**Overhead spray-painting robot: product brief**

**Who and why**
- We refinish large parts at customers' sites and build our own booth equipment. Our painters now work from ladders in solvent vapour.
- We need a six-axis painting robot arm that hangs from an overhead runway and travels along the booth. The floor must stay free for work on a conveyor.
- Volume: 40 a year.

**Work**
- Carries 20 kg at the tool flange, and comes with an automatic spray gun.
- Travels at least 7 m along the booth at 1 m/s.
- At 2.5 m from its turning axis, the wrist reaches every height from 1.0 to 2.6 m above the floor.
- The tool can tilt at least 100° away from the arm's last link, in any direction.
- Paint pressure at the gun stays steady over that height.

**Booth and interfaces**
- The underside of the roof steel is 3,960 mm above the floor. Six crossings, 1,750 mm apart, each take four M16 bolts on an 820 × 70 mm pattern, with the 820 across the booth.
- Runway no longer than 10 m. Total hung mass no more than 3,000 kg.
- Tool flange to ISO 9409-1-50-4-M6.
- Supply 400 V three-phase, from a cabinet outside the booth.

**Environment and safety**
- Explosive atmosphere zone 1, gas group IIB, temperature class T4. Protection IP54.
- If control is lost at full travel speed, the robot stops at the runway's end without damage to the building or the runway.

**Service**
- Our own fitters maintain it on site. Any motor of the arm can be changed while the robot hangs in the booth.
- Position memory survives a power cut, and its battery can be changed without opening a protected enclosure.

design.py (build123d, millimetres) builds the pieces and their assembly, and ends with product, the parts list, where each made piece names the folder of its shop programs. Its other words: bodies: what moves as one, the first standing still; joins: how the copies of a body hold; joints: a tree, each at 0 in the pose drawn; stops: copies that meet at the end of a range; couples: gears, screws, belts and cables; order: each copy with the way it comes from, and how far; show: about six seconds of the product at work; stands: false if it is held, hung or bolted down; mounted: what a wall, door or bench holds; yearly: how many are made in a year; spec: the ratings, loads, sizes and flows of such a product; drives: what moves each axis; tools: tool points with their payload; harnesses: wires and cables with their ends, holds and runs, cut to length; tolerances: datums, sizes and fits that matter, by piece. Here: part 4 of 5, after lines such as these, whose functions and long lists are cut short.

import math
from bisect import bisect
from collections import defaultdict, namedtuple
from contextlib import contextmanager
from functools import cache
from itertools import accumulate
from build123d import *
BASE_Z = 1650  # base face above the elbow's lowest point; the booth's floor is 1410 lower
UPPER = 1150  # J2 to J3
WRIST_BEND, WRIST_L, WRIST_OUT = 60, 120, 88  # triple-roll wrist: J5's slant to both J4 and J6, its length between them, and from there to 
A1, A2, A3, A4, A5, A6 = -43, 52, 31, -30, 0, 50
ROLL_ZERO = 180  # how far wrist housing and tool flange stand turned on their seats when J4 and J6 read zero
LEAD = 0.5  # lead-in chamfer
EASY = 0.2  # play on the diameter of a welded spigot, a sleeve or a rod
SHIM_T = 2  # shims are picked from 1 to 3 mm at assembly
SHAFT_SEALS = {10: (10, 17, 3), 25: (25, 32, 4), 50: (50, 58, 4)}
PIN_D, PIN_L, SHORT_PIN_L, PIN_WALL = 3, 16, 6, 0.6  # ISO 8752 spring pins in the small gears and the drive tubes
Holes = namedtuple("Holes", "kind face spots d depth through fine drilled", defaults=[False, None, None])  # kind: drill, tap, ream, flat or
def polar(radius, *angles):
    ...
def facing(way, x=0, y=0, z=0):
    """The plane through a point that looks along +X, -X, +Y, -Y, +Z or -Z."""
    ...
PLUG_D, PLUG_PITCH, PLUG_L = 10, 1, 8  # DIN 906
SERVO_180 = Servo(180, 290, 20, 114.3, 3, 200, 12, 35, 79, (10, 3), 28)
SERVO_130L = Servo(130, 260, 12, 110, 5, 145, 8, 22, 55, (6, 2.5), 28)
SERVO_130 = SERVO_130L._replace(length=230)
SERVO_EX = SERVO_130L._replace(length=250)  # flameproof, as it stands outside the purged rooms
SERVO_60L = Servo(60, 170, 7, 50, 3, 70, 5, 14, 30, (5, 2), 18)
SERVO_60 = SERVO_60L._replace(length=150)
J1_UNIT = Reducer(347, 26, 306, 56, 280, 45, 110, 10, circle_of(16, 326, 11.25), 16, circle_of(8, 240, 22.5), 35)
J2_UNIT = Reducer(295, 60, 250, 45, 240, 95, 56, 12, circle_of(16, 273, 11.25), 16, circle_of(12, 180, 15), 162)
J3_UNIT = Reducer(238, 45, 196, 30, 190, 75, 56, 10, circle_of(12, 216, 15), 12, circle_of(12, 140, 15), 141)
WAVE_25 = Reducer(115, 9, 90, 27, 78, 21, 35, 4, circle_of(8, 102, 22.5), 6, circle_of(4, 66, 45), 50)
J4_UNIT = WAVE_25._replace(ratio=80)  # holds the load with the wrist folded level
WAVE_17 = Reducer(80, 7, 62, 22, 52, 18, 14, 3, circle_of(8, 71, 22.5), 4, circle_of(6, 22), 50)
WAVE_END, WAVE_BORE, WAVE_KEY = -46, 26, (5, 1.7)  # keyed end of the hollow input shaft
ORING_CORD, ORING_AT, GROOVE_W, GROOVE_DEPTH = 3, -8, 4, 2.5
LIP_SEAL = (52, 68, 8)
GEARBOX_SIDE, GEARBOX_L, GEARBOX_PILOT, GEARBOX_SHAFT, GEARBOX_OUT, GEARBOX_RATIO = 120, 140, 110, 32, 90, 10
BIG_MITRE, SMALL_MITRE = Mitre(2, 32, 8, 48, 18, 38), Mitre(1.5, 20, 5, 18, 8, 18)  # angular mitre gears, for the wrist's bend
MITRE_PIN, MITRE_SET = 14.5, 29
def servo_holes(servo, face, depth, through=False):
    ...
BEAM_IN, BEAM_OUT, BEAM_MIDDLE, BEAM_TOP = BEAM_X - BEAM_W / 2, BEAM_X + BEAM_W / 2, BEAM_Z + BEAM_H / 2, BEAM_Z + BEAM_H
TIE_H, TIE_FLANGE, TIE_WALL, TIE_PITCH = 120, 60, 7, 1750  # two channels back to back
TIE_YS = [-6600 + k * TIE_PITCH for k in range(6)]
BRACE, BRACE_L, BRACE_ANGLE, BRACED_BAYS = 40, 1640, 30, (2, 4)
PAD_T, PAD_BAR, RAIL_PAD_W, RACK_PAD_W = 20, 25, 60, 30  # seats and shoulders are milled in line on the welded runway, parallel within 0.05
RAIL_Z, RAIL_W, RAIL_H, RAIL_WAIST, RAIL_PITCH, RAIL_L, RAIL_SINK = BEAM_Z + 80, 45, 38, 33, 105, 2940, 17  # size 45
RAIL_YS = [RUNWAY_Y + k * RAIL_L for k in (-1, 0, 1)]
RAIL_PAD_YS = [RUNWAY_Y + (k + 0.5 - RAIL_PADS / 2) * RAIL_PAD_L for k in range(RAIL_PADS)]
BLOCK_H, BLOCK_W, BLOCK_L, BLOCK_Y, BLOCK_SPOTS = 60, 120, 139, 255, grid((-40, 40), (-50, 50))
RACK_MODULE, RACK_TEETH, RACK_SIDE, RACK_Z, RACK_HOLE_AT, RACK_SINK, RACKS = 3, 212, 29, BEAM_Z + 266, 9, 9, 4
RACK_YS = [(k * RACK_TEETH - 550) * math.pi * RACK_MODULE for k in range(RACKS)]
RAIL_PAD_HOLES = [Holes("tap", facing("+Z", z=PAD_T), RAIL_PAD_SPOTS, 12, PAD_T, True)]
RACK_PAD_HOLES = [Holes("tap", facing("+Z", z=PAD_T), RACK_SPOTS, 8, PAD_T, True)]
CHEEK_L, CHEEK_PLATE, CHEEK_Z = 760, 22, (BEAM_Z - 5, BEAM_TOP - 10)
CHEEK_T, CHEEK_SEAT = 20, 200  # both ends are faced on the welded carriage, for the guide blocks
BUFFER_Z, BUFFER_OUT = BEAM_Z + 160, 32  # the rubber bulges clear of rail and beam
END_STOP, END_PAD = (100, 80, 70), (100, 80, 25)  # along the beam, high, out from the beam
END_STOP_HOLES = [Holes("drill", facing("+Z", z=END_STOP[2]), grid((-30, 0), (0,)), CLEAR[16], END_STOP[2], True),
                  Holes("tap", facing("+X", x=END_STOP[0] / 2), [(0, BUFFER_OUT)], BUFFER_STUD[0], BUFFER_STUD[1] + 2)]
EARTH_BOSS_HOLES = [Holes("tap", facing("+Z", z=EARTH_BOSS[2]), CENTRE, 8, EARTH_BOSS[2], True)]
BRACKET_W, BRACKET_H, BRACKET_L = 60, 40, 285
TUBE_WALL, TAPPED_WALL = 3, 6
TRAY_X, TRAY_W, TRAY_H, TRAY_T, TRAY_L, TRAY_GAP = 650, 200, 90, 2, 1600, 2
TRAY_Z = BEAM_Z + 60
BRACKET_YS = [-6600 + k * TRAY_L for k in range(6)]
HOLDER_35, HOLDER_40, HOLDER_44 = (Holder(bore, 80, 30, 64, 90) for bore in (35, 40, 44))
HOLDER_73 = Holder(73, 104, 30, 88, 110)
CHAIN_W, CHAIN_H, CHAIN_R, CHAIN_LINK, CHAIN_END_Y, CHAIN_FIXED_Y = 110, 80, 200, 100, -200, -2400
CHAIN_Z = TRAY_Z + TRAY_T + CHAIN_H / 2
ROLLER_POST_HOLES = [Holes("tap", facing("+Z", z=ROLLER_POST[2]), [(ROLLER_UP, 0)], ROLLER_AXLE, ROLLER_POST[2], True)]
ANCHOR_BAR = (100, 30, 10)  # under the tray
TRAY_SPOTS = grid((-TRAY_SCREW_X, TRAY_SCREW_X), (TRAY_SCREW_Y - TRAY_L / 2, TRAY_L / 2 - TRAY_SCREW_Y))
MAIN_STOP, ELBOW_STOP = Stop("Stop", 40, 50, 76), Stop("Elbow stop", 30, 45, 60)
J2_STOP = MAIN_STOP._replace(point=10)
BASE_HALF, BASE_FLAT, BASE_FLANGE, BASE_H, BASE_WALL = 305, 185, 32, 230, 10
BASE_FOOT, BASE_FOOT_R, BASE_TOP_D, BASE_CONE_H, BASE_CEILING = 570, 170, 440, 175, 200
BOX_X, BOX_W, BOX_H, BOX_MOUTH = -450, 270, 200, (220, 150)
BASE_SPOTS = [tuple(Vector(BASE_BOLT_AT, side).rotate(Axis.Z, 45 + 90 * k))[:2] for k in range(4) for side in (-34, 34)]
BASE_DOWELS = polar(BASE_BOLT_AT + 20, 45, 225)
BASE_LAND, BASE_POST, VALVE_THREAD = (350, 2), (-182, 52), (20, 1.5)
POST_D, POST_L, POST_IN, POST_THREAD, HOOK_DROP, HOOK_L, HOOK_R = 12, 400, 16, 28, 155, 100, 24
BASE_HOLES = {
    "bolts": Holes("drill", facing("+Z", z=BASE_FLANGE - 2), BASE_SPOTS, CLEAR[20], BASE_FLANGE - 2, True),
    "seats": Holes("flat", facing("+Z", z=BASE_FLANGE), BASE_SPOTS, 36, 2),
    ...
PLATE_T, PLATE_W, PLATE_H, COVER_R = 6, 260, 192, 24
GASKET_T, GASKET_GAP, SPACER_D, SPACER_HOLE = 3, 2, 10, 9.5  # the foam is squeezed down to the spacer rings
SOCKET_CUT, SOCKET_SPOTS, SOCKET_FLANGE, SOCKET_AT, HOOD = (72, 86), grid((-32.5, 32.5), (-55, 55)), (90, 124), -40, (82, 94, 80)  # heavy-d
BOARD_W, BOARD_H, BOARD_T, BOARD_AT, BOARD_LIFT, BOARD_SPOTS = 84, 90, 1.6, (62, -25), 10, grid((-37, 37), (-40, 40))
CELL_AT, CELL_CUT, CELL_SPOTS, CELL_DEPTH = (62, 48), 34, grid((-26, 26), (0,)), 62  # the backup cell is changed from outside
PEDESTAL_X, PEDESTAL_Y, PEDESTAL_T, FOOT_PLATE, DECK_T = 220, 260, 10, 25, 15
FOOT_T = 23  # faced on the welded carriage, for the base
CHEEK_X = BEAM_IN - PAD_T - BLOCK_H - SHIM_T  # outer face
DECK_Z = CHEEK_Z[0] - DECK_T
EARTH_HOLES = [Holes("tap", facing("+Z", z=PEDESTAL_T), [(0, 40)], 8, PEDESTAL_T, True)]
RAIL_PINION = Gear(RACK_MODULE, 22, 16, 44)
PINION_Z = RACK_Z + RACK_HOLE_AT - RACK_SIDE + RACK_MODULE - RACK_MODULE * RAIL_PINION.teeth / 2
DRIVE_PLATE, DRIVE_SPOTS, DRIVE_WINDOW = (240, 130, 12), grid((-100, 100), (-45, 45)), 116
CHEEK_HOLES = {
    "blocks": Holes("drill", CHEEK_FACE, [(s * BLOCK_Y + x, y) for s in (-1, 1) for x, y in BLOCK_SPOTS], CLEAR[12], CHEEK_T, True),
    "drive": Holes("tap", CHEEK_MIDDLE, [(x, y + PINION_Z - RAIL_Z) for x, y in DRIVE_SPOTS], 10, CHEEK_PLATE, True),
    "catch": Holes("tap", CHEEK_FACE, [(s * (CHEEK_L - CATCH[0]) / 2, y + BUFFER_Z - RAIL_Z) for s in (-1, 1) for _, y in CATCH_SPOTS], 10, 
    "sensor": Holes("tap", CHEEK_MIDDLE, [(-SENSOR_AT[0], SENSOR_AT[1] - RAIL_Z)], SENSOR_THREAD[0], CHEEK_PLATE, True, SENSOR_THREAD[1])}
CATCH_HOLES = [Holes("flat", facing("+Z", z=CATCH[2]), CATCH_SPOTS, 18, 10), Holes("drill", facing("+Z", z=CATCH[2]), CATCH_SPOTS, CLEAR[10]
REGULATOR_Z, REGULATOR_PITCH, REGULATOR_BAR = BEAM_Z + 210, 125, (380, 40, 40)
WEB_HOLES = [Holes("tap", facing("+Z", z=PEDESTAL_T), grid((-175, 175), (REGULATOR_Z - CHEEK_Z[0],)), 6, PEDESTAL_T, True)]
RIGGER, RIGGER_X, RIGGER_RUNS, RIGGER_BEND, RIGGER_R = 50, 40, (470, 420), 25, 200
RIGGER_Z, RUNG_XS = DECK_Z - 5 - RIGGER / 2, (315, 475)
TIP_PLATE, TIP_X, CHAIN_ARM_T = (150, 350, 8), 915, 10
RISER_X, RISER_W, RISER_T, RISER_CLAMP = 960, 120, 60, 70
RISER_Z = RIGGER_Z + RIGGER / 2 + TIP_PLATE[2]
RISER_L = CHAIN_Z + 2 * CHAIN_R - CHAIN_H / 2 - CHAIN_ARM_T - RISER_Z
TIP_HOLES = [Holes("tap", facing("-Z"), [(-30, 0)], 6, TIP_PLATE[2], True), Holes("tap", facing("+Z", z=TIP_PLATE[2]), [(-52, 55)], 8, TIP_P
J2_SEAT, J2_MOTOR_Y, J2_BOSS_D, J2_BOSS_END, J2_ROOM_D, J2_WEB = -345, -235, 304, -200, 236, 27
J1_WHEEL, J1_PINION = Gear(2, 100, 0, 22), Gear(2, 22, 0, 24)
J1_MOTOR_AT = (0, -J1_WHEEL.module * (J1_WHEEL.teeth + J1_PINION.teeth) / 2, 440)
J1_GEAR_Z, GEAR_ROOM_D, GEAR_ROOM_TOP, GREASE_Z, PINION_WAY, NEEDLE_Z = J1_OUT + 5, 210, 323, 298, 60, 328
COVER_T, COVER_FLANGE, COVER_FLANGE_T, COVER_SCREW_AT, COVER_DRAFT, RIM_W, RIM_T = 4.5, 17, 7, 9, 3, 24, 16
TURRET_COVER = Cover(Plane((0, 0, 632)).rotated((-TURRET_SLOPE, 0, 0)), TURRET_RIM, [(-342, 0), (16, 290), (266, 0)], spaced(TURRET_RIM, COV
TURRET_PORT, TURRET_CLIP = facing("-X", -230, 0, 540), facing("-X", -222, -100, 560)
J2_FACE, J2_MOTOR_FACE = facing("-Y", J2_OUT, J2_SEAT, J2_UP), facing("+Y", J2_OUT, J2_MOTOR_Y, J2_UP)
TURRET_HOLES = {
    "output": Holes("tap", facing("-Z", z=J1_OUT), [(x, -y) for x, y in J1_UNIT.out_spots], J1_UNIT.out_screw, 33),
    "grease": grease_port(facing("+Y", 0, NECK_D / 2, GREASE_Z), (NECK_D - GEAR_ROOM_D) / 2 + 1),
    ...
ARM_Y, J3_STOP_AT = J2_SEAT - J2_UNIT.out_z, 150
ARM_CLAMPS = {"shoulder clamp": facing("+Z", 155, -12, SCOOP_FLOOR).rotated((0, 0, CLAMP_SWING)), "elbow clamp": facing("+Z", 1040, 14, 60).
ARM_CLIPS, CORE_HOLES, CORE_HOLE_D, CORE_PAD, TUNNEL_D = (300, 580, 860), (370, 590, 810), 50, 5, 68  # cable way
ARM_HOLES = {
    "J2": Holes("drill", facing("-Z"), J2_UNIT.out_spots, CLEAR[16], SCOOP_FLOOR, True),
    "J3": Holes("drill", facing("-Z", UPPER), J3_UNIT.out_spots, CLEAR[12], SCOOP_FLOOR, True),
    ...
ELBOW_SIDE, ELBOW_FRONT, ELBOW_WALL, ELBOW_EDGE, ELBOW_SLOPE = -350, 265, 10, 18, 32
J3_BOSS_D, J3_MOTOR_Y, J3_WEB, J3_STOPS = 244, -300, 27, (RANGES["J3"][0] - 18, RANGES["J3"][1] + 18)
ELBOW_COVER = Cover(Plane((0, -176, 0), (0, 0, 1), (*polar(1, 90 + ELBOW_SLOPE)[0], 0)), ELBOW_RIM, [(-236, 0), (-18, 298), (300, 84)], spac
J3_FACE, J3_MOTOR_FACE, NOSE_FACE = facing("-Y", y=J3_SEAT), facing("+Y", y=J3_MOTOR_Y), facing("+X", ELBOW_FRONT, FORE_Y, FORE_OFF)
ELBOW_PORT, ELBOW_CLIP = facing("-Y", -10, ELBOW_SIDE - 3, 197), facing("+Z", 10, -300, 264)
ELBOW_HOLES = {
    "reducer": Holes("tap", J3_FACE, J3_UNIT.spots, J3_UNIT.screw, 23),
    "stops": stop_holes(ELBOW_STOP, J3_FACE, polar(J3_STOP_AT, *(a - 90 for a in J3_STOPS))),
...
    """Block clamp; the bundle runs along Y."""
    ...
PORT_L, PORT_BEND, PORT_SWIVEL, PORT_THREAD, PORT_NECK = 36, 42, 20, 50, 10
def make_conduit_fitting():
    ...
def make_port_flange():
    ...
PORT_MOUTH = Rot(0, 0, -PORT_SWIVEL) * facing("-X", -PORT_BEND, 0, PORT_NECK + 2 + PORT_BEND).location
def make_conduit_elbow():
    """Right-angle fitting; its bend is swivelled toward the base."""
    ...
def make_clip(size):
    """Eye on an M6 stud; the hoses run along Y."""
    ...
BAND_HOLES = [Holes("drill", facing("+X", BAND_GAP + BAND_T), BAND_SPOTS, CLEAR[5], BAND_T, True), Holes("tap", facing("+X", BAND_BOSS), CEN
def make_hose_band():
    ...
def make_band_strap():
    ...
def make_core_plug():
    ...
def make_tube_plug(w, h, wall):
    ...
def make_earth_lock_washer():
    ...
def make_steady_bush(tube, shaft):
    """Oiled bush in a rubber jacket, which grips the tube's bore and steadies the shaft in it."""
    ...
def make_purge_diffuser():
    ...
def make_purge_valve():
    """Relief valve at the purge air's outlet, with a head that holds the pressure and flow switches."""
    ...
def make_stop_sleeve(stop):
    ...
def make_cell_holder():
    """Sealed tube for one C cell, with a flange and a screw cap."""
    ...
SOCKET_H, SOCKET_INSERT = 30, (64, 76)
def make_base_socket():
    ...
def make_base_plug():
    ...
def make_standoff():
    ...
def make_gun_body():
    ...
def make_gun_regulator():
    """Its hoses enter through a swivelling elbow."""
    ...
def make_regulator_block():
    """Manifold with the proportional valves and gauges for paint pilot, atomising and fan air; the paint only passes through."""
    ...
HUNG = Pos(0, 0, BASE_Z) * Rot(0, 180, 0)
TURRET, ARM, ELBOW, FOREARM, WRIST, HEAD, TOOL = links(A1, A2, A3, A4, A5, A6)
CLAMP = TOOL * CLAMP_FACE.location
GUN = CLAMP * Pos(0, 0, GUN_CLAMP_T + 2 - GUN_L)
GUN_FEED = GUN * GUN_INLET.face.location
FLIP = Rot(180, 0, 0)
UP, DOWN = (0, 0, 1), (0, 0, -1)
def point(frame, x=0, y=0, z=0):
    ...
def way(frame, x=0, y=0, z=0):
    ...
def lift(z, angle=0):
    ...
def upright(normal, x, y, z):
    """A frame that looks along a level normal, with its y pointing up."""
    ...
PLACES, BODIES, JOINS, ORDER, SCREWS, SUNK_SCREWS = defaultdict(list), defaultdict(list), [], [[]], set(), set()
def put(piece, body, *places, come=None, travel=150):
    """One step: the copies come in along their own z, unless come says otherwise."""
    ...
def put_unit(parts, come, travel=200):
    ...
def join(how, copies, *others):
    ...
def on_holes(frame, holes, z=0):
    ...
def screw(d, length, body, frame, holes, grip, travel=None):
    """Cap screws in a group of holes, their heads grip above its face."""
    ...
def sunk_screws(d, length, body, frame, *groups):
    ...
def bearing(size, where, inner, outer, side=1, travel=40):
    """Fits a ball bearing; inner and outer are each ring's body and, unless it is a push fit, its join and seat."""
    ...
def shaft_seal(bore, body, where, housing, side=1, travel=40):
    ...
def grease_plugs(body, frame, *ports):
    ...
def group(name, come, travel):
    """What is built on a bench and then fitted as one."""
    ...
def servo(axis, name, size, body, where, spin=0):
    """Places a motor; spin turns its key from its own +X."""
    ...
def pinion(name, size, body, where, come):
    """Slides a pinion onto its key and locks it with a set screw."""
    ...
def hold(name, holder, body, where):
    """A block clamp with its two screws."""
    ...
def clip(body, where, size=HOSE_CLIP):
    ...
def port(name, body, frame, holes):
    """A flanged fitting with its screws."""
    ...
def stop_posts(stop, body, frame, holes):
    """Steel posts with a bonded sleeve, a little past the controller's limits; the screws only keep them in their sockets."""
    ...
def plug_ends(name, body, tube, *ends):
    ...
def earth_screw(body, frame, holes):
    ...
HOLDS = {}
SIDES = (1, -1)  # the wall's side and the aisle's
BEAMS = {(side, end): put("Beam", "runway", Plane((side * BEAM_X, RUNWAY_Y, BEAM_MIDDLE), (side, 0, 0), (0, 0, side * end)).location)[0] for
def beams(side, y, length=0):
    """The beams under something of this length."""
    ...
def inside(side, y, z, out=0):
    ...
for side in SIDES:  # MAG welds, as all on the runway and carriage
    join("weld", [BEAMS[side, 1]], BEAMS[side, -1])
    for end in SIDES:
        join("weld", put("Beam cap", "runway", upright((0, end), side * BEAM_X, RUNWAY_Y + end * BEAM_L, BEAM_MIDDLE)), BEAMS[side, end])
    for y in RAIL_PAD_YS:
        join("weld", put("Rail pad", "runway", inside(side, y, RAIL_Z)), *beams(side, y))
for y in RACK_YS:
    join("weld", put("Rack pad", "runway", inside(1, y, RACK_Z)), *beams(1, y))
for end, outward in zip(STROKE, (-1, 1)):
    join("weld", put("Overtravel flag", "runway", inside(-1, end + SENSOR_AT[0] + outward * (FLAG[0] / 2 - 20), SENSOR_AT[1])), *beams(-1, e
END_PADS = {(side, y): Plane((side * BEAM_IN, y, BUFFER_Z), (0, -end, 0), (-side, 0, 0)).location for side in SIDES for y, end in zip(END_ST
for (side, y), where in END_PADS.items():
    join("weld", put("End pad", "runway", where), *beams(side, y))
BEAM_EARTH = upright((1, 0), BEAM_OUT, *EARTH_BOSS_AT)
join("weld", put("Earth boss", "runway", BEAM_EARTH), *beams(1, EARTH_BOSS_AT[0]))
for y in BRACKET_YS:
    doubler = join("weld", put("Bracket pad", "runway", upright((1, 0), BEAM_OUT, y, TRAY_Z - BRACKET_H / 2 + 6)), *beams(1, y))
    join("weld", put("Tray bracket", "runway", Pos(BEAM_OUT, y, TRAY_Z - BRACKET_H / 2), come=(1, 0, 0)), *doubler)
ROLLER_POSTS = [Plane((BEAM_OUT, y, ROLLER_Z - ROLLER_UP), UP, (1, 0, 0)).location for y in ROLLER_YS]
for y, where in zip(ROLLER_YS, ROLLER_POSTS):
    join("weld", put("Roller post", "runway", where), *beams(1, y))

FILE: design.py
for y in TIE_YS:
    for side in SIDES:
        join("weld", put("Cross tie", "runway", upright((0, side), 0, y, BEAM_TOP + TIE_H / 2), come=UP), *beams(1, y), *beams(-1, y))
for y in (TIE_YS[bay] + TIE_PITCH / 2 for bay in BRACED_BAYS):
    cross, reach = Pos(0, y, BEAM_TOP + BRACE / 2), BRACE_L / 2
    long_brace = join("weld", put("Long brace", "runway", cross * lift(0, 90 - BRACE_ANGLE)), *beams(1, y + reach), *beams(-1, y - reach))
    for side, angle in ((-1, 90), (1, 270)):
        join("weld", put("Short brace", "runway", cross * lift(0, angle + BRACE_ANGLE)), *long_brace, *beams(side, y - side * reach))
for k, where in enumerate(PLACES["Tray bracket"], 1):
    plug_ends("Bracket plug", "runway", f"Tray bracket-{k}", where * facing("+X", BRACKET_L).location)
for name, ends in (("Long brace", (0, 180)), ("Short brace", (0,))):
    for k, where in enumerate(PLACES[name], 1):
        plug_ends("Brace plug", "runway", f"{name}-{k}", *(where * lift(0, end) * facing("+X", BRACE_L / 2).location for end in ends))
[RUNWAY_EARTH] = earth_screw("runway", BEAM_EARTH, EARTH_BOSS_HOLES[0])
for k, y in enumerate(BRACKET_YS[:-1]):
    tray = Pos(TRAY_X, y + TRAY_L / 2, TRAY_Z)
    put("Anchor tray" if k == 2 else "Chain tray", "runway", tray)
    screw(6, 8, "runway", tray, Holes("drill", Plane.XY, TRAY_SPOTS, 6, TRAY_T), TRAY_T)
for side in SIDES:
    for y in RAIL_YS:
        put("Guide rail", "runway", inside(side, y, RAIL_Z, PAD_T))
    for y in RAIL_PAD_YS:
        screw(12, 35, "runway", inside(side, y, RAIL_Z), RAIL_PAD_HOLES[0], RAIL_H - RAIL_SINK, 60)
put("Rack", "runway", inside(1, sum(RACK_YS) / RACKS, RACK_Z, PAD_T))
for y in RACK_YS:
    screw(8, 35, "runway", inside(1, y, RACK_Z), RACK_PAD_HOLES[0], RACK_SIDE - RACK_SINK, 50)

# 2. Carriage
CHEEKS = {side: upright((side, 0), side * (CHEEK_X - CHEEK_T), 0, RAIL_Z) for side in SIDES}
WEBS = {side: upright((0, side), 0, side * (PEDESTAL_Y - PEDESTAL_T), CHEEK_Z[0]) for side in SIDES}
PEDESTAL_SIDES = [upright((side, 0), side * (PEDESTAL_X - PEDESTAL_T - 8), 0, BASE_Z + FOOT_T) for side in SIDES]
REGULATORS = WEBS[1] * Pos(0, REGULATOR_Z - CHEEK_Z[0], PEDESTAL_T)
SENSOR = CHEEKS[-1] * Pos(*CHEEK_HOLES["sensor"].spots[0], CHEEK_PLATE)
with group("carriage", (0, 1, 0), 3000):
    foot = put("Foot plate", "carriage", HUNG * lift(-FOOT_T))
    ends = [join("weld", put("Pedestal end", "carriage", upright((0, side), 0, side * (PEDESTAL_Y - PEDESTAL_T), BASE_Z + FOOT_T)), *foot)[0] for side in SIDES]
    sides = [join("weld", put("Pedestal side", "carriage", where), *foot, *ends)[0] for where in PEDESTAL_SIDES]
    deck = join("weld", put("Deck plate", "carriage", lift(DECK_Z)), *ends, *sides)
    webs = [join("weld", put("Carriage web", "carriage", where), *deck)[0] for where in WEBS.values()]
    for where in CHEEKS.values():
        join("weld", put("Carriage cheek", "carriage", where), *deck, *webs)
    riggers = [join("weld", put("Outrigger arm", "carriage", Pos(RIGGER_X, side * (PEDESTAL_Y + RIGGER / 2), RIGGER_Z) * Rot(90 + 90 * side, 0, 0), come=(0, side, 0)), end)[0]
               for side, end in zip(SIDES, ends)]
    for x in RUNG_XS:
        join("weld", put("Outrigger rung", "carriage", Pos(x, 0) * lift(RIGGER_Z, 90), come=DOWN), *riggers)
    tip = Pos(TIP_X, 0, RISER_Z - TIP_PLATE[2])
    tip_plate = join("weld", put("Outrigger plate", "carriage", tip), *riggers)
    riser = join("weld", put("Riser", "carriage", Pos(RISER_X, 0, RISER_Z)), *tip_plate)
    join("weld", put("Chain arm", "carriage", lift(RISER_Z + RISER_L)), *riser)
    for copy, where in zip(riggers, PLACES["Outrigger arm"]):
        knee = where * Pos(RIGGER_RUNS[0], RIGGER_R) * lift(0, RIGGER_BEND)
        plug_ends("Outrigger plug", "carriage", copy, where * facing("-X").location, knee * facing("+X", RIGGER_RUNS[1], -RIGGER_R).location)
    for side, cheek in CHEEKS.items():
        put("Block shim", "carriage", *(cheek * Pos(x, 0, CHEEK_T) for x in (-BLOCK_Y, BLOCK_Y)))
        put("Guide block", "carriage", *(inside(side, y, RAIL_Z, PAD_T) for y in (-BLOCK_Y, BLOCK_Y)), come=(side, 0, 0))
        screw(12, 40, "carriage", cheek * lift(CHEEK_T) * FLIP, CHEEK_HOLES["blocks"], 0)
        for x, _ in CHEEK_HOLES["catch"].spots[::2]:
            catch = cheek * Pos(x, BUFFER_Z - RAIL_Z, CHEEK_T)
            put("Catch block", "carriage", catch)
            screw(10, 55, "carriage", catch, CATCH_HOLES[0], -CATCH_HOLES[0].depth, 75)
    [EARTH], [TIP_EARTH] = earth_screw("carriage", PEDESTAL_SIDES[0], EARTH_HOLES[0]), earth_screw("carriage", tip, TIP_HOLES[1])
    put("Set screw M8x10", "carriage", *on_holes(PEDESTAL_SIDES[1], EARTH_HOLES[0]), travel=20)  # shuts the hole that vents the pedestal while it is welded
    put("Proximity switch", "carriage", SENSOR, travel=60)
    put("Regulator block", "carriage", REGULATORS)
    screw(6, 50, "carriage", WEBS[1], WEB_HOLES[0], REGULATOR_BAR[2])
for stop in (where * lift(END_PAD[2]) for where in END_PADS.values()):
    put("End stop", "runway", stop)
    screw(16, 90, "runway", stop, END_STOP_HOLES[0], 0)
    put("Buffer", "runway", *on_holes(stop, END_STOP_HOLES[1]), travel=40)
DRIVE = upright((1, 0), CHEEK_X - CHEEK_T - DRIVE_PLATE[2], 0, PINION_Z)
with group("rail drive", (-1, 0, 0), 120):
    put_unit([("Rail gearbox", "carriage", DRIVE), ("Rail gearbox output", "rail pinion", DRIVE * lift(0, 90)), ("Rail gearbox input", "rail rotor", DRIVE * lift(0, -90))], UP)
    put("Drive plate", "carriage", DRIVE)
    screw(8, 25, "carriage", DRIVE, GEARBOX_HOLES[0], DRIVE_PLATE[2])
    pinion("Rail pinion", PINIONS["rail"], "rail pinion", DRIVE * lift(GEARBOX_OUT + 1 - RAIL_PINION.z1, 90), (1, 0, 0))
screw(10, 30, "carriage", DRIVE * FLIP, Holes("drill", Plane.XY, DRIVE_SPOTS, 10, 0), 0)
servo("rail", "Flameproof servo", SERVO_EX, "carriage", DRIVE * lift(-GEARBOX_L, -90))
screw(8, 25, "carriage", DRIVE, GEARBOX_HOLES[1], SERVO_EX.flange)

# 3. Base, turret and J1
put("Dowel 12x40", "carriage", *(HUNG * Pos(x, y, -20) for x, y in BASE_DOWELS), travel=30)
join("press", ["Dowel 12x40-1", "Dowel 12x40-2"], *foot)
J1_AT, J2_AT = HUNG * lift(BASE_H), TURRET * J2_FACE.location
with group("base", DOWN, 300):
    put("Base", "carriage", HUNG)
    put("Purge valve", "carriage", HUNG * BASE_HOLES["valve"].face.location, travel=30)
    hook = HUNG * Pos(*BASE_POST, BASE_CEILING) * FLIP
    with group("tie hook", UP, 40):
        put("Tie hook", "carriage", hook)
        put("Lock nut", "carriage", hook, come=DOWN, travel=20)
    ORDER[-1][-1] = {"put": ["@tie hook"], "path": [way(HUNG, z=-POST_IN - 12.5), way(HUNG, x=200), way(HUNG, z=-250)]}
    stop_posts(MAIN_STOP, "carriage", HUNG, BASE_HOLES["stop"])
    with group("J1 gearing", DOWN, 200):
        put_unit([("J1 reducer", "carriage", J1_AT), ("J1 reducer output", "turret", TURRET * lift(BASE_H)), ("J1 reducer input", "J1 wheel", TURRET * lift(BASE_H, -90))], UP)
        put("O-ring J1", "carriage", J1_AT * lift(ORING_AT), come=UP, travel=60)
        put("J1 wheel", "J1 wheel", TURRET * lift(J1_GEAR_Z, -90))
        screw(6, 35, "J1 wheel", TURRET * lift(J1_GEAR_Z, -90), J1_WHEEL_HOLES[0], 0)
    screw(10, 45, "carriage", HUNG, BASE_HOLES["reducer"], J1_UNIT.flange)
    with group("turret", DOWN, 300):
        put("Turret", "turret", TURRET)
        for face in (TURRET_SEATS["J1 motor"][0], J2_MOTOR_FACE):
            join("press", put("Lip seal", "turret", TURRET * face.location * lift(-7 - LIP_SEAL[2]), travel=30), "Turret-1")
        needles = TURRET * Pos(*J1_MOTOR_AT[:2], NEEDLE_Z)  # carries the pinion beside its teeth
        join("press", put_unit([("Needle bearing cup", "turret", needles), ("Needle bearing needles", "J1 rotor", needles)], DOWN, 120)[:1], "Turret-1")
        with group("tie post", DOWN, 400):
            put("Tie post", "turret", *on_holes(TURRET, TURRET_HOLES["post"]))
            put("Lock nut", "turret", *on_holes(TURRET, TURRET_HOLES["post"]), come=UP, travel=20)
        grease_plugs("turret", TURRET, *(TURRET_HOLES[name] for name in ("grease", "J1 drain", "J2 drain")))
    screw(16, 130, "turret", TURRET, TURRET_HOLES["output"], J1_UNIT.out_z + J1_UNIT.depth)
    with group("cable tube", UP, 200):
        put("Cable tube", "turret", TURRET)
        put("O-ring tube", "turret", TURRET * lift(TUBE_ORING_Z), travel=20)
    screw(5, 16, "turret", TURRET, CABLE_TUBE_HOLES[0], 0)
for k in range(4):  # into the pockets from the side
    pair = screw(20, 55, "carriage", HUNG, BASE_HOLES["bolts"]._replace(spots=BASE_SPOTS[2 * k:2 * k + 2]), 0)
    ORDER[-1][-1] = {"put": pair, "path": [way(HUNG, z=60), way(HUNG, *polar(400, 45 + 90 * k)[0])]}

# 4. Turret motors, J2 and upper arm
with group("J1 drive", DOWN, 600):
    shaft = servo("J1", "Servo 3 kW", SERVO_130L, "turret", TURRET * Pos(*J1_MOTOR_AT) * FLIP * lift(0, 180), 180 / J1_PINION.teeth - 90)
    put("J1 pinion", "J1 rotor", shaft * lift(J1_MOTOR_AT[2] - J1_GEAR_Z) * FLIP, come=UP)
    screw(8, 35, "J1 rotor", shaft, shaft_thread(SERVO_130L)[0], 20, 130)
screw(8, 25, "turret", TURRET, TURRET_HOLES["J1 motor"], SERVO_130L.flange)


def main_axis(axis, unit, stop, at, carrier, fixed, turning, frame, holes):
    """A cycloidal reducer in its seat, with its O-ring and screws."""
    with group(f"{axis} gearing", way(at, z=1), 150):
        put_unit([(f"{axis} reducer", fixed, at), (f"{axis} reducer output", turning, carrier)], UP)
        put(f"O-ring {axis}", fixed, at * lift(ORING_AT), come=way(at, z=-1), travel=60)
    screw(unit.screw, unit.flange + 20, fixed, frame, holes["reducer"], unit.flange)
    stop_posts(stop, fixed, frame, holes["stops"])


def main_motor(axis, name, size, body, frame, holes, angle):
    """A motor with the reducer's input gear on its shaft."""
    where = frame * holes.face.location * FLIP * lift(0, angle)
    with group(f"{axis} drive", way(where, z=-1), 600):
        shaft = servo(axis, name, size, body, where)
        put(f"{axis} input gear", f"{axis} rotor", shaft, travel=100)
        screw(8, 35, f"{axis} rotor", shaft, shaft_thread(size)[0], 20, 150)
    screw(size.screw, 35 if size.screw == 12 else 25, body, frame, holes, size.flange)


main_axis("J2", J2_UNIT, J2_STOP, J2_AT, ARM * lift(-J2_UNIT.out_z), "turret", "upper arm", TURRET, TURRET_HOLES)
main_motor("J2", "Servo 4.5 kW", SERVO_180, "turret", TURRET, TURRET_HOLES["J2 motor"], 180)
with group("upper arm", way(ARM, z=1), 200):
    put("Upper arm", "upper arm", ARM)
    join("press", put("Core plug", "upper arm", *(ARM * Pos(x, 0, CORE_PAD) * FLIP for x in CORE_HOLES), travel=20), "Upper arm-1")
screw(16, 55, "upper arm", ARM, ARM_HOLES["J2 seats"], -ARM_HOLES["J2 seats"].depth)

# 5. Elbow and J3
with group("elbow", way(ARM, z=-1), 200):
    put("Elbow housing", "elbow", ELBOW)
    join("press", put("Lip seal", "elbow", ELBOW * J3_MOTOR_FACE.location * lift(-7 - LIP_SEAL[2]), travel=30), "Elbow housing-1")
    main_axis("J3", J3_UNIT, ELBOW_STOP, ELBOW * J3_FACE.location, ARM * Pos(UPPER, 0, -J3_UNIT.out_z), "elbow", "upper arm", ELBOW, ELBOW_HOLES)
    grease_plugs("elbow", ELBOW, ELBOW_HOLES["drain"])
    DIFFUSER = on_holes(ELBOW, ELBOW_HOLES["purge"])[0]
    put("Purge diffuser", "elbow", DIFFUSER, travel=20)
    main_motor("J3", "Servo 2 kW", SERVO_130, "elbow", ELBOW, ELBOW_HOLES["motor"], 90)
    HOLDS["elbow port"] = port("Conduit fitting", "elbow", ELBOW, ELBOW_HOLES["port"])
screw(12, 45, "upper arm", ARM, ARM_HOLES["J3 seats"], -ARM_HOLES["J3 seats"].depth)
grease_plugs("upper arm", ARM, ARM_HOLES["grease"])

# 6. Wrist motors, forearm and shafts
join("press", put("Dowel 8x32", "elbow", FOREARM * Pos(*MOTOR_PLATE_HOLES[1].spots[0], ELBOW_FRONT - 10), travel=20), "Elbow housing-1")
AHEAD, BEHIND = way(FOREARM, z=1), way(FOREARM, z=-1)
MESHES = {}
with group("wrist drives", AHEAD, 250):
    put("Motor plate", "elbow", FOREARM)
    join("press", put("Sealing cap", "elbow", FOREARM * lift(END_CAP_Z + LEAD), come=BEHIND, travel=20), "Motor plate-1")
    for k, (axis, name, size, kind) in enumerate((("J4", "Servo 600 W", SERVO_60L, "J4"), ("J5", "Servo 400 W", SERVO_60, "wrist"), ("J6", "Servo 400 W", SERVO_60, "wrist"))):
        where = FOREARM * Pos(*MOTOR_PILOTS[k], WRIST_MOTOR_Z) * lift(0, WRIST_MOTORS[axis][0])
        with group(f"{axis} drive", BEHIND, 60):
            shaft = servo(axis, name, size, "elbow", where, 180 / WRIST_PINION.teeth) * lift(J6_WHEEL.z0 - WRIST_MOTOR_Z)
            MESHES[axis] = pinion(f"{kind.capitalize()} pinion", PINIONS[kind], f"{axis} rotor", shaft * lift(WRIST_PINION.z1) * FLIP if axis == "J6" else shaft, AHEAD)
        screw(5, 14, "elbow", where, servo_holes(size, facing("-Z"), 8), size.flange)
    put("Bearing shim", "elbow", FOREARM * lift(END_BEARING_Z - END_SHIM_T), travel=60)
SHAFTS, MIDDLE = FOREARM * lift(0, A4 + ROLL_ZERO), FOREARM * lift(MID_BEARING_Z)
RING = SHAFTS * lift(J4_OUT)


def pin_tube(body, frame, size, tube, *ends):
    """Gear and end piece are pressed into a drive tube, and each is locked by two spring pins."""
    join("press", ends, tube)
    for k, end in enumerate(ends):
        for holes in tube_pins(size, k):
            join("press", put("Short spring pin", body, *on_holes(frame, holes, -SHORT_PIN_L - EASY), travel=12), tube, end)


def small_mitre(body, where, shaft, side):
    copy = put("Small mitre gear", body, where, come=way(where, z=side), travel=20)
    join("press", put("Spring pin", body, where * facing("+X", -PIN_L / 2, 0, MITRE_PIN).location, travel=20), *copy, shaft)
    return copy[0]


def big_mitre(bore, body, where):
    copy = put(f"Mitre gear bore {bore}", body, where, come=way(where, z=-1), travel=40)
    length = 8 if bore == 25 else 5
    put(f"Set screw M4x{length}", body, where * facing("+X", bore / 2 + WAVE_KEY[1] + 0.2 * (bore == 25) + length, 0, MITRE_SET).location, travel=12)
    return copy[0]


with group("forearm", AHEAD, 100):  # the shafts are located in the gear room; the other inner rings are push fits, which slide as the forearm warms
    put("Forearm cone", "elbow", FOREARM)
    put("Forearm tube", "elbow", FOREARM)
    join("weld", ["Forearm cone-1", *put("Forearm end", "elbow", FOREARM)], "Forearm tube-1")  # TIG; the reducer's seat is then bored in line with the cone's
    shaft_seal(50, "elbow", FOREARM * lift(327), "Forearm cone-1", -1, 60)
    grease_plugs("elbow", FOREARM, *CONE_PORTS)
    with group("middle bearing", AHEAD, 700):
        put("Bearing carrier", "elbow", MIDDLE)
        bearing("6810", MIDDLE, ["J4 shaft"], ["elbow", "press", "Bearing carrier-1"], -1)
    for holes in CARRIER_TAPS:
        put("Set screw M8x20", "elbow", *on_holes(FOREARM, holes, -LEAD), travel=25)
    with group("J4 shaft", BEHIND, 1300):
        put("J4 tube", "J4 shaft", FOREARM)
        join("press", put("J4 collar", "J4 shaft", MIDDLE, travel=620), "J4 tube-1")
        join("press", put("Steady bush 25", "J4 shaft", FOREARM * lift(STEADY_Z["J5"]), travel=600), "J4 tube-1")
        with group("J4 gear", BEHIND, 40):
            put("J4 gear", "J4 shaft", FOREARM)
            bearing("6810", FOREARM * lift(318), ["J4 shaft", "press", "J4 gear-1"], ["elbow"], travel=60)
            shaft_seal(25, "J4 shaft", FOREARM * lift(307), "J4 gear-1", -1)
        pin_tube("J4 shaft", FOREARM, J4_TUBE, "J4 tube-1", "J4 gear-1", *put("J4 socket", "J4 shaft", FOREARM))
    with group("J5 shaft", BEHIND, 1400):
        put("J5 tube", "J5 shaft", SHAFTS)
        for z, come in zip(STEADY_Z["J6"], (BEHIND, BEHIND, AHEAD)):
            join("press", put("Steady bush 10", "J5 shaft", FOREARM * lift(z), come=come, travel=640), "J5 tube-1")
        with group("J5 gear", BEHIND, 40):
            put("J5 gear", "J5 shaft", SHAFTS)
            bearing("6805", FOREARM * lift(J4_WHEEL.z0), ["J5 shaft", "press", "J5 gear-1"], ["J4 shaft"], travel=60)
            shaft_seal(10, "J5 shaft", FOREARM * lift(290), "J5 gear-1", -1)
            bearing("6800", FOREARM * lift(J5_WHEEL.z0), ["J6 shaft"], ["J5 shaft", "press", "J5 gear-1"], -1)
        pin_tube("J5 shaft", SHAFTS, J5_TUBE, "J5 tube-1", "J5 gear-1", *put("J5 nose", "J5 shaft", SHAFTS))
        bearing("6800", FOREARM * lift(J5_END - 5), ["J6 shaft"], ["J5 shaft", "press", "J5 nose-1"])
    put("Wrist shim", "elbow", FOREARM * lift(J4_SEAT - SHIM_T))
    put_unit([("J4 reducer", "elbow", FOREARM * lift(J4_SEAT)), ("J4 reducer output", "wrist", SHAFTS * lift(J4_SEAT)), ("J4 reducer input", "J4 shaft", FOREARM * lift(J4_SEAT))], AHEAD)
    screw(4, 18, "elbow", FOREARM, FOREARM_END_HOLES[0], SHIM_T + WAVE_25.flange, 40)
    with group("wrist ring", AHEAD, 80):
        put("Wrist ring", "wrist", RING)
        shaft_seal(25, "wrist", RING * lift(1), "Wrist ring-1")
        bearing("6805", RING * lift(6), ["J5 shaft"], ["wrist", "press", "Wrist ring-1"])
    screw(6, 16, "wrist", RING, WRIST_RING_HOLES[1], 0, 40)
    join("press", put("Key", "J5 shaft", SHAFTS * facing("+X", J5_TUBE[0] / 2 - J5_KEY[2], 0, J5_KEY[0]).location, travel=10), "J5 nose-1")
    MESHES["J5 in"] = big_mitre(25, "J5 shaft", WRIST * FLIP)
    with group("J6 shaft", AHEAD, 1420):  # its mitre gear is pinned first, as the big one's rim covers the pin
        put("J6 shaft", "J6 shaft", SHAFTS)
        MESHES["J6 in"] = small_mitre("J6 shaft", WRIST * FLIP, "J6 shaft-1", -1)
    with group("J6 gear", BEHIND, 60):
        put("J6 gear", "J6 shaft", SHAFTS)
        bearing("6803", FOREARM * lift(END_BEARING_Z), ["J6 shaft", "press", "J6 gear-1"], ["elbow"], -1)
    join("press", put("Spring pin", "J6 shaft", SHAFTS * facing("+X", -PIN_L / 2, 0, J6_PIN_Z).location, travel=20), "J6 gear-1", "J6 shaft-1")
screw(8, 45, "elbow", FOREARM, CONE_HOLES[0], -CONE_HOLES[0].depth, 100)

# 7. Wrist
ACROSS = WRIST * OBLIQUE.location
J5_INPUT, CROSS = ACROSS * lift(0, 180 / BIG_MITRE.teeth), ACROSS * lift(0, 180 / SMALL_MITRE.teeth)

with group("wrist", AHEAD, 100):
    put("Wrist housing", "wrist", WRIST)
    grease_plugs("wrist", WRIST, *WRIST_PORTS)
    with group("J5 gearing", way(ACROSS, z=1), 100):
        put_unit([("Wave reducer 25", "wrist", ACROSS * lift(J5_SEAT)), ("Wave reducer 25 output", "head", ACROSS * lift(J5_SEAT, A5)), ("Wave reducer 25 input", "J5 input", J5_INPUT * lift(J5_SEAT))], UP)
        bearing("6001", ACROSS * lift(CROSS_BEARINGS[0]), ["cross shaft", "press", "Cross shaft-1"], ["J5 input"], -1)
        put("Cross shaft", "cross shaft", CROSS)
        bearing("6001", ACROSS * lift(CROSS_BEARINGS[1]), ["cross shaft", "press", "Cross shaft-1"], ["J5 input"])
        MESHES["cross in"] = small_mitre("cross shaft", CROSS, "Cross shaft-1", -1)
        MESHES["cross out"] = small_mitre("cross shaft", CROSS * lift(WRIST_L) * FLIP, "Cross shaft-1", -1)
        MESHES["J5 out"] = big_mitre(35, "J5 input", J5_INPUT)  # it passes over the pinned small one
    screw(4, 16, "wrist", WRIST, WRIST_TAPS, WAVE_25.flange, 40)
    put("Head ring", "head", ACROSS * lift(J5_OUT, A5))
    screw(6, 16, "head", ACROSS * lift(J5_OUT, A5), HEAD_RING_HOLES[1], 0, 40)
    with group("head", way(ACROSS, z=1), 60):
        put("Wrist head", "head", HEAD)
        grease_plugs("head", HEAD, *HEAD_PORTS)
        with group("J6 gearing", way(HEAD, z=1), 80):
            put_unit([("Wave reducer 17", "head", HEAD * lift(J6_SEAT)), ("Wave reducer 17 output", "tool", HEAD * lift(J6_SEAT, A6 + ROLL_ZERO)), ("Wave reducer 17 input", "J6 input", HEAD * lift(J6_SEAT, -A5))], UP)
            MESHES["J6 out"] = small_mitre("J6 input", HEAD * lift(0, -A5), "Wave reducer 17 input-1", -1)
        screw(3, 14, "head", HEAD, HEAD_TAPS, WAVE_17.flange)
    sunk_screws(*COLLAR_SCREW, "head", HEAD, *HEAD_COLLAR)
sunk_screws(*COLLAR_SCREW, "wrist", WRIST, *WRIST_COLLAR)
put("Tool flange", "tool", TOOL)
screw(4, 16, "tool", TOOL, FLANGE_HOLES[0], 0, 50)

# 8. Gun, clamps and chain
join("press", put("Dowel 6x16", "tool", TOOL * Pos(*FLANGE_PIN[0], -8), travel=20), "Tool flange-1")
with group("gun bracket", way(TOOL, z=1), 40):
    put("Gun adapter", "tool", TOOL)
    put("Gun rod", "tool", TOOL, come=way(TOOL * ROD_AXIS.location, z=1), travel=80)
    sunk_screws(6, 40, "tool", TOOL, ADAPTER_HOLES["rod screw"])
    put("Gun clamp", "tool", CLAMP, travel=40)
    screw(6, 20, "tool", CLAMP, GUN_CLAMP_HOLES[0], 0)
screw(6, 16, "tool", TOOL, ADAPTER_HOLES["screws"], 0)
join("clamp", put("Gun body", "tool", GUN, come=way(GUN, z=-1), travel=50), "Gun clamp-1")
screw(6, 25, "tool", CLAMP, GUN_CLAMP_HOLES[1], 0)
put_unit([(name, "tool", GUN * lift(GUN_L)) for name in ("Gun barrel", "Gun head")], way(GUN, z=1), 30)
put("Gun regulator", "tool", GUN_FEED, travel=20)
ARM_EARTH = earth_screw("upper arm", ARM, ARM_HOLES["earth"])
for k, (z, angle) in enumerate(zip(BAND_ZS, BAND_TURNS)):
    band = FOREARM * lift(z, angle)
    join("clamp", put("Hose band", "elbow", band, come=way(band, x=1)), "Forearm tube-1")
    join("clamp", put("Band strap", "elbow", band * lift(0, 180), come=way(band, x=-1)), "Forearm tube-1")
    screw(5, 12, "elbow", band, BAND_HOLES[0], 0)
    HOLDS[f"band {k + 1}"] = clip("elbow", band * BAND_HOLES[1].face.location)
port("Port flange", "turret", TURRET, TURRET_HOLES["port"])
MOUTH = TURRET * TURRET_PORT.location * PORT_MOUTH
HOLDS["turret port"] = {"by": put("Conduit elbow", "turret", TURRET * TURRET_PORT.location, travel=20)[0], "at": point(MOUTH, z=PORT_L / 4), "along": way(MOUTH, z=1)}
for (name, face), clamp in zip(ARM_CLAMPS.items(), (("Conduit clamp", HOLDER_40), ("Small conduit clamp", HOLDER_35))):
    HOLDS[name] = hold(*clamp, "upper arm", ARM * face.location * lift(0, -90))
for k, x in enumerate(ARM_CLIPS):
    HOLDS[f"arm clip {k + 1}"] = clip("upper arm", ARM * ARM_HOLES["clips"].face.location * Pos(x, 0) * lift(0, -90))
HOLDS["turret clip"] = clip("turret", TURRET * TURRET_CLIP.location * lift(0, 90 - PORT_SWIVEL), CONDUIT_CLIP)
HOLDS["shoulder clip"] = clip("upper arm", ARM * ARM_CLAMPS["shoulder clamp"].location * lift(HOLDER_40.side, -90), CONDUIT_CLIP)
HOLDS["elbow clip"] = clip("elbow", ELBOW * ELBOW_CLIP.location * lift(0, -45))
HOLDS["tip clip"] = clip("carriage", *on_holes(tip, TIP_HOLES[0]))
HOLDS["riser clamp"] = hold("Bundle clamp", HOLDER_73, "carriage", upright((1, 0), RISER_X + RISER_T / 2, 0, RISER_Z + RISER_CLAMP))
HOLDS["moving end"] = hold("Chain clamp", HOLDER_44, "carriage", Pos(TRAY_X, CHAIN_END_Y) * lift(CHAIN_Z + 2 * CHAIN_R - CHAIN_H / 2, 180))
put("Anchor bar", "runway", Pos(TRAY_X, CHAIN_FIXED_Y, TRAY_Z - ANCHOR_BAR[2]), come=DOWN)
HOLDS["fixed end"] = hold("Chain clamp", HOLDER_44, "runway", Pos(TRAY_X, CHAIN_FIXED_Y) * lift(TRAY_Z + TRAY_T, 180))
ROLLERS = {f"roller {k}": on_holes(where, ROLLER_POST_HOLES[0])[0] for k, where in enumerate(ROLLER_POSTS, 1)}
for name, where in ROLLERS.items():
    put_unit([("Roller axle", "runway", where), ("Chain roller", name, where)], (1, 0, 0), 30)
put_unit([("Chain lower run", "runway", Pos(TRAY_X, 0, CHAIN_Z)), ("Chain upper run", "carriage", Pos(TRAY_X, 0, CHAIN_Z + 2 * CHAIN_R) * Rot(0, 180, 0))], UP, 500)

# 9. Connector plate and covers, after the harness
PANEL = HUNG * facing("-X", BOX_X - GASKET_GAP, 0, BOX_H / 2).location
SOCKET, CELL, BOARD = PANEL * Pos(SOCKET_AT, 0, PLATE_T), PANEL * Pos(*CELL_AT, PLATE_T), PANEL * Pos(*BOARD_AT, -BOARD_LIFT) * FLIP
put("Connector gasket", "carriage", PANEL * lift(-GASKET_GAP))
put("Spacer ring", "carriage", *on_holes(HUNG, BASE_HOLES["plate"]), travel=10)
with group("panel", way(PANEL, z=1), 60):
    put("Connector plate", "carriage", PANEL)
    put("Base socket", "carriage", SOCKET)
    screw(5, 10, "carriage", PANEL, CONNECTOR_HOLES[0], 5)
    put("Cell holder", "carriage", CELL)
    screw(5, 10, "carriage", PANEL, CONNECTOR_HOLES[2], 5)
    put("Standoff", "carriage", *(BOARD * Pos(x, y, -BOARD_LIFT) for x, y in BOARD_SPOTS), travel=10)
    put("Encoder board", "carriage", BOARD)
    screw(3, 6, "carriage", BOARD, Holes("drill", Plane.XY, BOARD_SPOTS, 3, 0), BOARD_T)
screw(6, 16, "carriage", HUNG, BASE_HOLES["plate"], GASKET_GAP + PLATE_T)
put("Base plug", "carriage", SOCKET * lift(SOCKET_H), travel=30)
for name, body_name, frame, cover, holes in (("Turret", "turret", TURRET, TURRET_COVER, TURRET_HOLES), ("Elbow", "elbow", ELBOW, ELBOW_COVER, ELBOW_HOLES)):
    put(f"{name} gasket", body_name, frame * cover.rim.location, travel=330)
    put("Spacer ring", body_name, *on_holes(frame, holes["cover"]), travel=10)
    put(f"{name} cover", body_name, frame * cover.rim.location * lift(GASKET_GAP), travel=330)
    screw(5, 16, body_name, frame, holes["cover"], GASKET_GAP + COVER_FLANGE_T)


def copies(name, piece):
    return [where * piece for where in PLACES[name]]


if __name__ == "__main__":
    assembly = Compound(children=[
        *copies("Beam", make_beam()),  # Beam
        *copies("Beam cap", make_beam_cap()),  # Beam cap
        *copies("Rail pad", make_rail_pad()),  # Rail pad
        *copies("Rack pad", make_rack_pad()),  # Rack pad
        *copies("Overtravel flag", make_overtravel_flag()),  # Overtravel flag
        *copies("End pad", make_end_pad()),  # End pad
        *copies("Earth boss", make_earth_boss()),  # Earth boss
        *copies("Bracket pad", make_bracket_pad()),  # Bracket pad
        *copies("Tray bracket", make_tray_bracket()),  # Tray bracket
        *copies("Roller post", make_roller_post()),  # Roller post
        *copies("Cross tie", make_cross_tie()),  # Cross tie
        *copies("Long brace", make_long_brace()),  # Long brace
        *copies("Short brace", make_short_brace()),  # Short brace
        *copies("Bracket plug", make_tube_plug(BRACKET_W, BRACKET_H, TAPPED_WALL)),  # Bracket plug
        *copies("Brace plug", make_tube_plug(BRACE, BRACE, TUBE_WALL)),  # Brace plug
        *copies("Earth lock washer", make_earth_lock_washer()),  # Earth lock washer
        *copies("Chain tray", make_chain_tray()),  # Chain tray
        *copies("Anchor tray", make_anchor_tray()),  # Anchor tray
        *copies("Guide rail", make_guide_rail()),  # Guide rail
        *copies("Rack", make_rack()),  # Rack
        *copies("Foot plate", make_foot_plate()),  # Foot plate
        *copies("Pedestal end", make_pedestal_end()),  # Pedestal end
        *copies("Pedestal side", make_pedestal_side()),  # Pedestal side
        *copies("Deck plate", make_deck_plate()),  # Deck plate
        *copies("Carriage web", make_carriage_web()),  # Carriage web
        *copies("Carriage cheek", make_carriage_cheek()),  # Carriage cheek
        *copies("Outrigger arm", make_outrigger_arm()),  # Outrigger arm
        *copies("Outrigger rung", make_outrigger_rung()),  # Outrigger rung
        *copies("Outrigger plate", make_outrigger_plate()),  # Outrigger plate
        *copies("Riser", make_riser()),  # Riser
        *copies("Chain arm", make_chain_arm()),  # Chain arm
        *copies("Outrigger plug", make_tube_plug(RIGGER, RIGGER, TUBE_WALL)),  # Outrigger plug
        *copies("Block shim", make_block_shim()),  # Block shim
        *copies("Guide block", make_guide_block()),  # Guide block
        *copies("Catch block", make_catch_block()),  # Catch block
        *copies("Set screw M8x10", make_set_screw(8, 10)),  # Set screw M8x10
        *copies("Proximity switch", make_proximity_switch()),  # Proximity switch
        *copies("Regulator block", make_regulator_block()),  # Regulator block
        *copies("End stop", make_end_stop()),  # End stop
        *copies("Buffer", make_buffer()),  # Buffer
        *copies("Rail gearbox", make_rail_gearbox()),  # Rail gearbox
        *copies("Rail gearbox output", make_rail_gearbox_output()),  # Rail gearbox output
        *copies("Rail gearbox input", make_rail_gearbox_input()),  # Rail gearbox input
        *copies("Drive plate", make_drive_plate()),  # Drive plate
        *copies("Rail pinion", make_rail_pinion()),  # Rail pinion
        *copies("Set screw M6x6", make_set_screw(6, 6)),  # Set screw M6x6
        *copies("Flameproof servo", make_servo(SERVO_EX)),  # Flameproof servo
        *copies("Flameproof servo shaft", make_servo_shaft(SERVO_EX)),  # Flameproof servo shaft
        *copies("Servo 2 kW", make_servo(SERVO_130)),  # Servo 2 kW
        *copies("Servo 2 kW shaft", make_servo_shaft(SERVO_130)),  # Servo 2 kW shaft
        *copies("Dowel 12x40", make_pin(12, 40)),  # Dowel 12x40
        *copies("Base", make_base()),  # Base
        *copies("Purge valve", make_purge_valve()),  # Purge valve
        *copies("Tie hook", make_tie_hook()),  # Tie hook
        *copies("Lock nut", make_lock_nut()),  # Lock nut
        *copies("Stop post", make_stop_post()),  # Stop post
        *copies("Stop sleeve", make_stop_sleeve(MAIN_STOP)),  # Stop sleeve
        *copies("J1 reducer", make_reducer_case(J1_UNIT)),  # J1 reducer
        *copies("J1 reducer output", make_reducer_output(J1_UNIT)),  # J1 reducer output
        *copies("J1 reducer input", make_j1_reducer_input()),  # J1 reducer input
        *copies("O-ring J1", make_oring(ORINGS["J1"])),  # O-ring J1
        *copies("J1 wheel", make_j1_wheel()),  # J1 wheel
        *copies("Turret", make_turret()),  # Turret
        *copies("Lip seal", make_lip_seal(*LIP_SEAL)),  # Lip seal
        *copies("Needle bearing cup", make_needle_bearing_cup()),  # Needle bearing cup
        *copies("Needle bearing needles", make_needle_bearing_needles()),  # Needle bearing needles
        *copies("Cable tube", make_cable_tube()),  # Cable tube
        *copies("O-ring tube", make_oring(ORINGS["tube"])),  # O-ring tube
        *copies("Tie post", make_tie_post()),  # Tie post
        *copies("Servo 3 kW", make_servo(SERVO_130L)),  # Servo 3 kW
        *copies("Servo 3 kW shaft", make_servo_shaft(SERVO_130L)),  # Servo 3 kW shaft
        *copies("J1 pinion", make_j1_pinion()),  # J1 pinion
        *copies("J2 reducer", make_reducer_case(J2_UNIT)),  # J2 reducer
        *copies("J2 reducer output", make_reducer_output(J2_UNIT)),  # J2 reducer output
        *copies("O-ring J2", make_oring(ORINGS["J2"])),  # O-ring J2
        *copies("Servo 4.5 kW", make_servo(SERVO_180)),  # Servo 4.5 kW
        *copies("Servo 4.5 kW shaft", make_servo_shaft(SERVO_180)),  # Servo 4.5 kW shaft
        *copies("J2 input gear", make_input_gear(SERVO_180, J2_MOTOR_Y - ARM_Y - 10)),  # J2 input gear
        *copies("Upper arm", make_upper_arm()),  # Upper arm
        *copies("Core plug", make_core_plug()),  # Core plug
        *copies("Elbow housing", make_elbow_housing()),  # Elbow housing
        *copies("J3 reducer", make_reducer_case(J3_UNIT)),  # J3 reducer
        *copies("J3 reducer output", make_reducer_output(J3_UNIT)),  # J3 reducer output
        *copies("O-ring J3", make_oring(ORINGS["J3"])),  # O-ring J3
        *copies("Elbow stop post", make_elbow_stop_post()),  # Elbow stop post
        *copies("Elbow stop sleeve", make_stop_sleeve(ELBOW_STOP)),  # Elbow stop sleeve
        *copies("Grease plug", make_set_screw(PLUG_D, PLUG_L)),  # Grease plug
        *copies("Purge diffuser", make_purge_diffuser()),  # Purge diffuser
        *copies("J3 input gear", make_input_gear(SERVO_130, J3_MOTOR_Y - ARM_Y - 10)),  # J3 input gear
        *copies("Conduit fitting", make_conduit_fitting()),  # Conduit fitting
        *copies("Dowel 8x32", make_pin(8, 32)),  # Dowel 8x32
        *copies("Motor plate", make_motor_plate()),  # Motor plate
        *copies("Sealing cap", make_pin(*END_CAP)),  # Sealing cap
        *copies("Servo 600 W", make_servo(SERVO_60L)),  # Servo 600 W
        *copies("Servo 600 W shaft", make_servo_shaft(SERVO_60L)),  # Servo 600 W shaft
        *copies("J4 pinion", make_j4_pinion()),  # J4 pinion
        *copies("Set screw M4x5", make_set_screw(4, 5)),  # Set screw M4x5
        *copies("Servo 400 W", make_servo(SERVO_60)),  # Servo 400 W
        *copies("Servo 400 W shaft", make_servo_shaft(SERVO_60)),  # Servo 400 W shaft
        *copies("Wrist pinion", make_wrist_pinion()),  # Wrist pinion
        *copies("Bearing shim", make_bearing_shim()),  # Bearing shim
        *copies("Bearing 6803 inner", make_bearing("6803", outer=False)),  # Bearing 6803 inner
        *copies("Bearing 6803 outer", make_bearing("6803", outer=True)),  # Bearing 6803 outer
        *copies("Forearm cone", make_forearm_cone()),  # Forearm cone
        *copies("Forearm tube", make_forearm_tube()),  # Forearm tube
        *copies("Forearm end", make_forearm_end()),  # Forearm end
        *copies("Bearing carrier", make_bearing_carrier()),  # Bearing carrier
        *copies("Shaft seal 50", make_lip_seal(*SHAFT_SEALS[50])),  # Shaft seal 50
        *copies("Shaft seal 25", make_lip_seal(*SHAFT_SEALS[25])),  # Shaft seal 25
        *copies("Shaft seal 10", make_lip_seal(*SHAFT_SEALS[10])),  # Shaft seal 10
        *copies("J4 tube", make_j4_tube()),  # J4 tube
        *copies("J4 collar", make_j4_collar()),  # J4 collar
        *copies("Steady bush 25", make_steady_bush(J4_TUBE, J5_TUBE)),  # Steady bush 25
        *copies("J4 socket", make_j4_socket()),  # J4 socket
        *copies("J4 gear", make_j4_gear()),  # J4 gear
        *copies("Bearing 6810 inner", make_bearing("6810", outer=False)),  # Bearing 6810 inner
        *copies("Bearing 6810 outer", make_bearing("6810", outer=True)),  # Bearing 6810 outer
        *copies("Bearing 6805 inner", make_bearing("6805", outer=False)),  # Bearing 6805 inner
        *copies("Bearing 6805 outer", make_bearing("6805", outer=True)),  # Bearing 6805 outer
        *copies("J5 tube", make_j5_tube()),  # J5 tube
        *copies("Steady bush 10", make_steady_bush(J5_TUBE, J6_ROD)),  # Steady bush 10
        *copies("J5 nose", make_j5_nose()),  # J5 nose
        *copies("J5 gear", make_j5_gear()),  # J5 gear
        *copies("Bearing 6800 inner", make_bearing("6800", outer=False)),  # Bearing 6800 inner
        *copies("Bearing 6800 outer", make_bearing("6800", outer=True)),  # Bearing 6800 outer
        *copies("J6 shaft", make_j6_shaft()),  # J6 shaft
        *copies("J6 gear", make_j6_gear()),  # J6 gear
        *copies("Spring pin", make_spring_pin(PIN_L)),  # Spring pin
        *copies("Short spring pin", make_spring_pin(SHORT_PIN_L)),  # Short spring pin
        *copies("Set screw M8x20", make_set_screw(*CARRIER_SCREW)),  # Set screw M8x20
        *copies("Wrist shim", make_wrist_shim()),  # Wrist shim
        *copies("J4 reducer", make_reducer_case(J4_UNIT)),  # J4 reducer
        *copies("J4 reducer output", make_reducer_output(J4_UNIT)),  # J4 reducer output
        *copies("J4 reducer input", make_wave_input()),  # J4 reducer input
        *copies("Wave reducer 25", make_reducer_case(WAVE_25)),  # Wave reducer 25
        *copies("Wave reducer 25 output", make_reducer_output(WAVE_25)),  # Wave reducer 25 output
        *copies("Wave reducer 25 input", make_wave_input()),  # Wave reducer 25 input
        *copies("Wrist ring", make_wrist_ring()),  # Wrist ring
        *copies("Key", make_key()),  # Key
        *copies("Mitre gear bore 25", make_mitre(BIG_MITRE, 25)),  # Mitre gear bore 25
        *copies("Set screw M4x8", make_set_screw(4, 8)),  # Set screw M4x8
        *copies("Small mitre gear", make_mitre(SMALL_MITRE, 10)),  # Small mitre gear
        *copies("Wrist housing", make_wrist_housing()),  # Wrist housing
        *copies("Mitre gear bore 35", make_mitre(BIG_MITRE, 35)),  # Mitre gear bore 35
        *copies("Bearing 6001 inner", make_bearing("6001", outer=False)),  # Bearing 6001 inner
        *copies("Bearing 6001 outer", make_bearing("6001", outer=True)),  # Bearing 6001 outer
        *copies("Cross shaft", make_cross_shaft()),  # Cross shaft
        *copies("Head ring", make_head_ring()),  # Head ring
        *copies("Wrist head", make_wrist_head()),  # Wrist head
        *copies("Wave reducer 17", make_reducer_case(WAVE_17)),  # Wave reducer 17
        *copies("Wave reducer 17 output", make_reducer_output(WAVE_17)),  # Wave reducer 17 output
        *copies("Wave reducer 17 input", make_j6_reducer_input()),  # Wave reducer 17 input
        *copies("Tool flange", make_tool_flange()),  # Tool flange
        *copies("Dowel 6x16", make_pin(6, 16)),  # Dowel 6x16
        *copies("Gun adapter", make_gun_adapter()),  # Gun adapter
        *copies("Gun rod", make_gun_rod()),  # Gun rod
        *copies("Gun clamp", make_gun_clamp()),  # Gun clamp
        *copies("Gun body", make_gun_body()),  # Gun body
        *copies("Gun barrel", make_round(GUN_BARREL, [BARREL_THREAD])),  # Gun barrel
        *copies("Gun head", make_round(GUN_HEAD)),  # Gun head
        *copies("Gun regulator", make_gun_regulator()),  # Gun regulator
        *copies("Hose band", make_hose_band()),  # Hose band
        *copies("Band strap", make_band_strap()),  # Band strap
        *copies("Hose clip", make_clip(HOSE_CLIP)),  # Hose clip
        *copies("Conduit clip", make_clip(CONDUIT_CLIP)),  # Conduit clip
        *copies("Port flange", make_port_flange()),  # Port flange
        *copies("Conduit elbow", make_conduit_elbow()),  # Conduit elbow
        *copies("Conduit clamp", make_holder(HOLDER_40, STACKING_INSERT)),  # Conduit clamp
        *copies("Small conduit clamp", make_holder(HOLDER_35)),  # Small conduit clamp
        *copies("Bundle clamp", make_holder(HOLDER_73)),  # Bundle clamp
        *copies("Chain clamp", make_holder(HOLDER_44)),  # Chain clamp

        *copies("Anchor bar", make_anchor_bar()),  # Anchor bar
        *copies("Roller axle", make_roller_axle()),  # Roller axle
        *copies("Chain roller", make_chain_roller()),  # Chain roller
        *copies("Chain lower run", make_chain_run(CHAIN_FIXED_Y)),  # Chain lower run
        *copies("Chain upper run", make_chain_run(CHAIN_END_Y)),  # Chain upper run
        *copies("Connector gasket", make_connector_gasket()),  # Connector gasket
        *copies("Spacer ring", make_spacer_ring()),  # Spacer ring
        *copies("Connector plate", make_connector_plate()),  # Connector plate
        *copies("Base socket", make_base_socket()),  # Base socket
        *copies("Cell holder", make_cell_holder()),  # Cell holder
        *copies("Standoff", make_standoff()),  # Standoff
        *copies("Encoder board", make_encoder_board()),  # Encoder board
        *copies("Base plug", make_base_plug()),  # Base plug
        *copies("Turret gasket", make_turret_gasket()),  # Turret gasket
        *copies("Turret cover", make_turret_cover()),  # Turret cover
        *copies("Elbow gasket", make_elbow_gasket()),  # Elbow gasket
        *copies("Elbow cover", make_elbow_cover()),  # Elbow cover
        *copies("Countersunk screw M4x20", make_sunk_screw(*COLLAR_SCREW)),  # Countersunk screw M4x20
        *copies("Countersunk screw M6x40", make_sunk_screw(6, 40)),  # Countersunk screw M6x40
        *copies("Screw M3x6", make_cap_screw(3, 6)),  # Screw M3x6
        *copies("Screw M3x14", make_cap_screw(3, 14)),  # Screw M3x14
        *copies("Screw M4x16", make_cap_screw(4, 16)),  # Screw M4x16
        *copies("Screw M4x18", make_cap_screw(4, 18)),  # Screw M4x18
        *copies("Screw M5x10", make_cap_screw(5, 10)),  # Screw M5x10
        *copies("Screw M5x12", make_cap_screw(5, 12)),  # Screw M5x12
        *copies("Screw M5x14", make_cap_screw(5, 14)),  # Screw M5x14
        *copies("Screw M5x16", make_cap_screw(5, 16)),  # Screw M5x16
        *copies("Screw M6x8", make_cap_screw(6, 8)),  # Screw M6x8
        *copies("Screw M6x16", make_cap_screw(6, 16)),  # Screw M6x16
        *copies("Screw M6x20", make_cap_screw(6, 20)),  # Screw M6x20
        *copies("Screw M6x25", make_cap_screw(6, 25)),  # Screw M6x25
        *copies("Screw M6x35", make_cap_screw(6, 35)),  # Screw M6x35
        *copies("Screw M6x50", make_cap_screw(6, 50)),  # Screw M6x50
        *copies("Screw M6x90", make_cap_screw(6, 90)),  # Screw M6x90
        *copies("Screw M6x110", make_cap_screw(6, 110)),  # Screw M6x110
        *copies("Screw M8x12", make_cap_screw(8, 12)),  # Screw M8x12
        *copies("Screw M8x25", make_cap_screw(8, 25)),  # Screw M8x25
        *copies("Screw M8x35", make_cap_screw(8, 35)),  # Screw M8x35
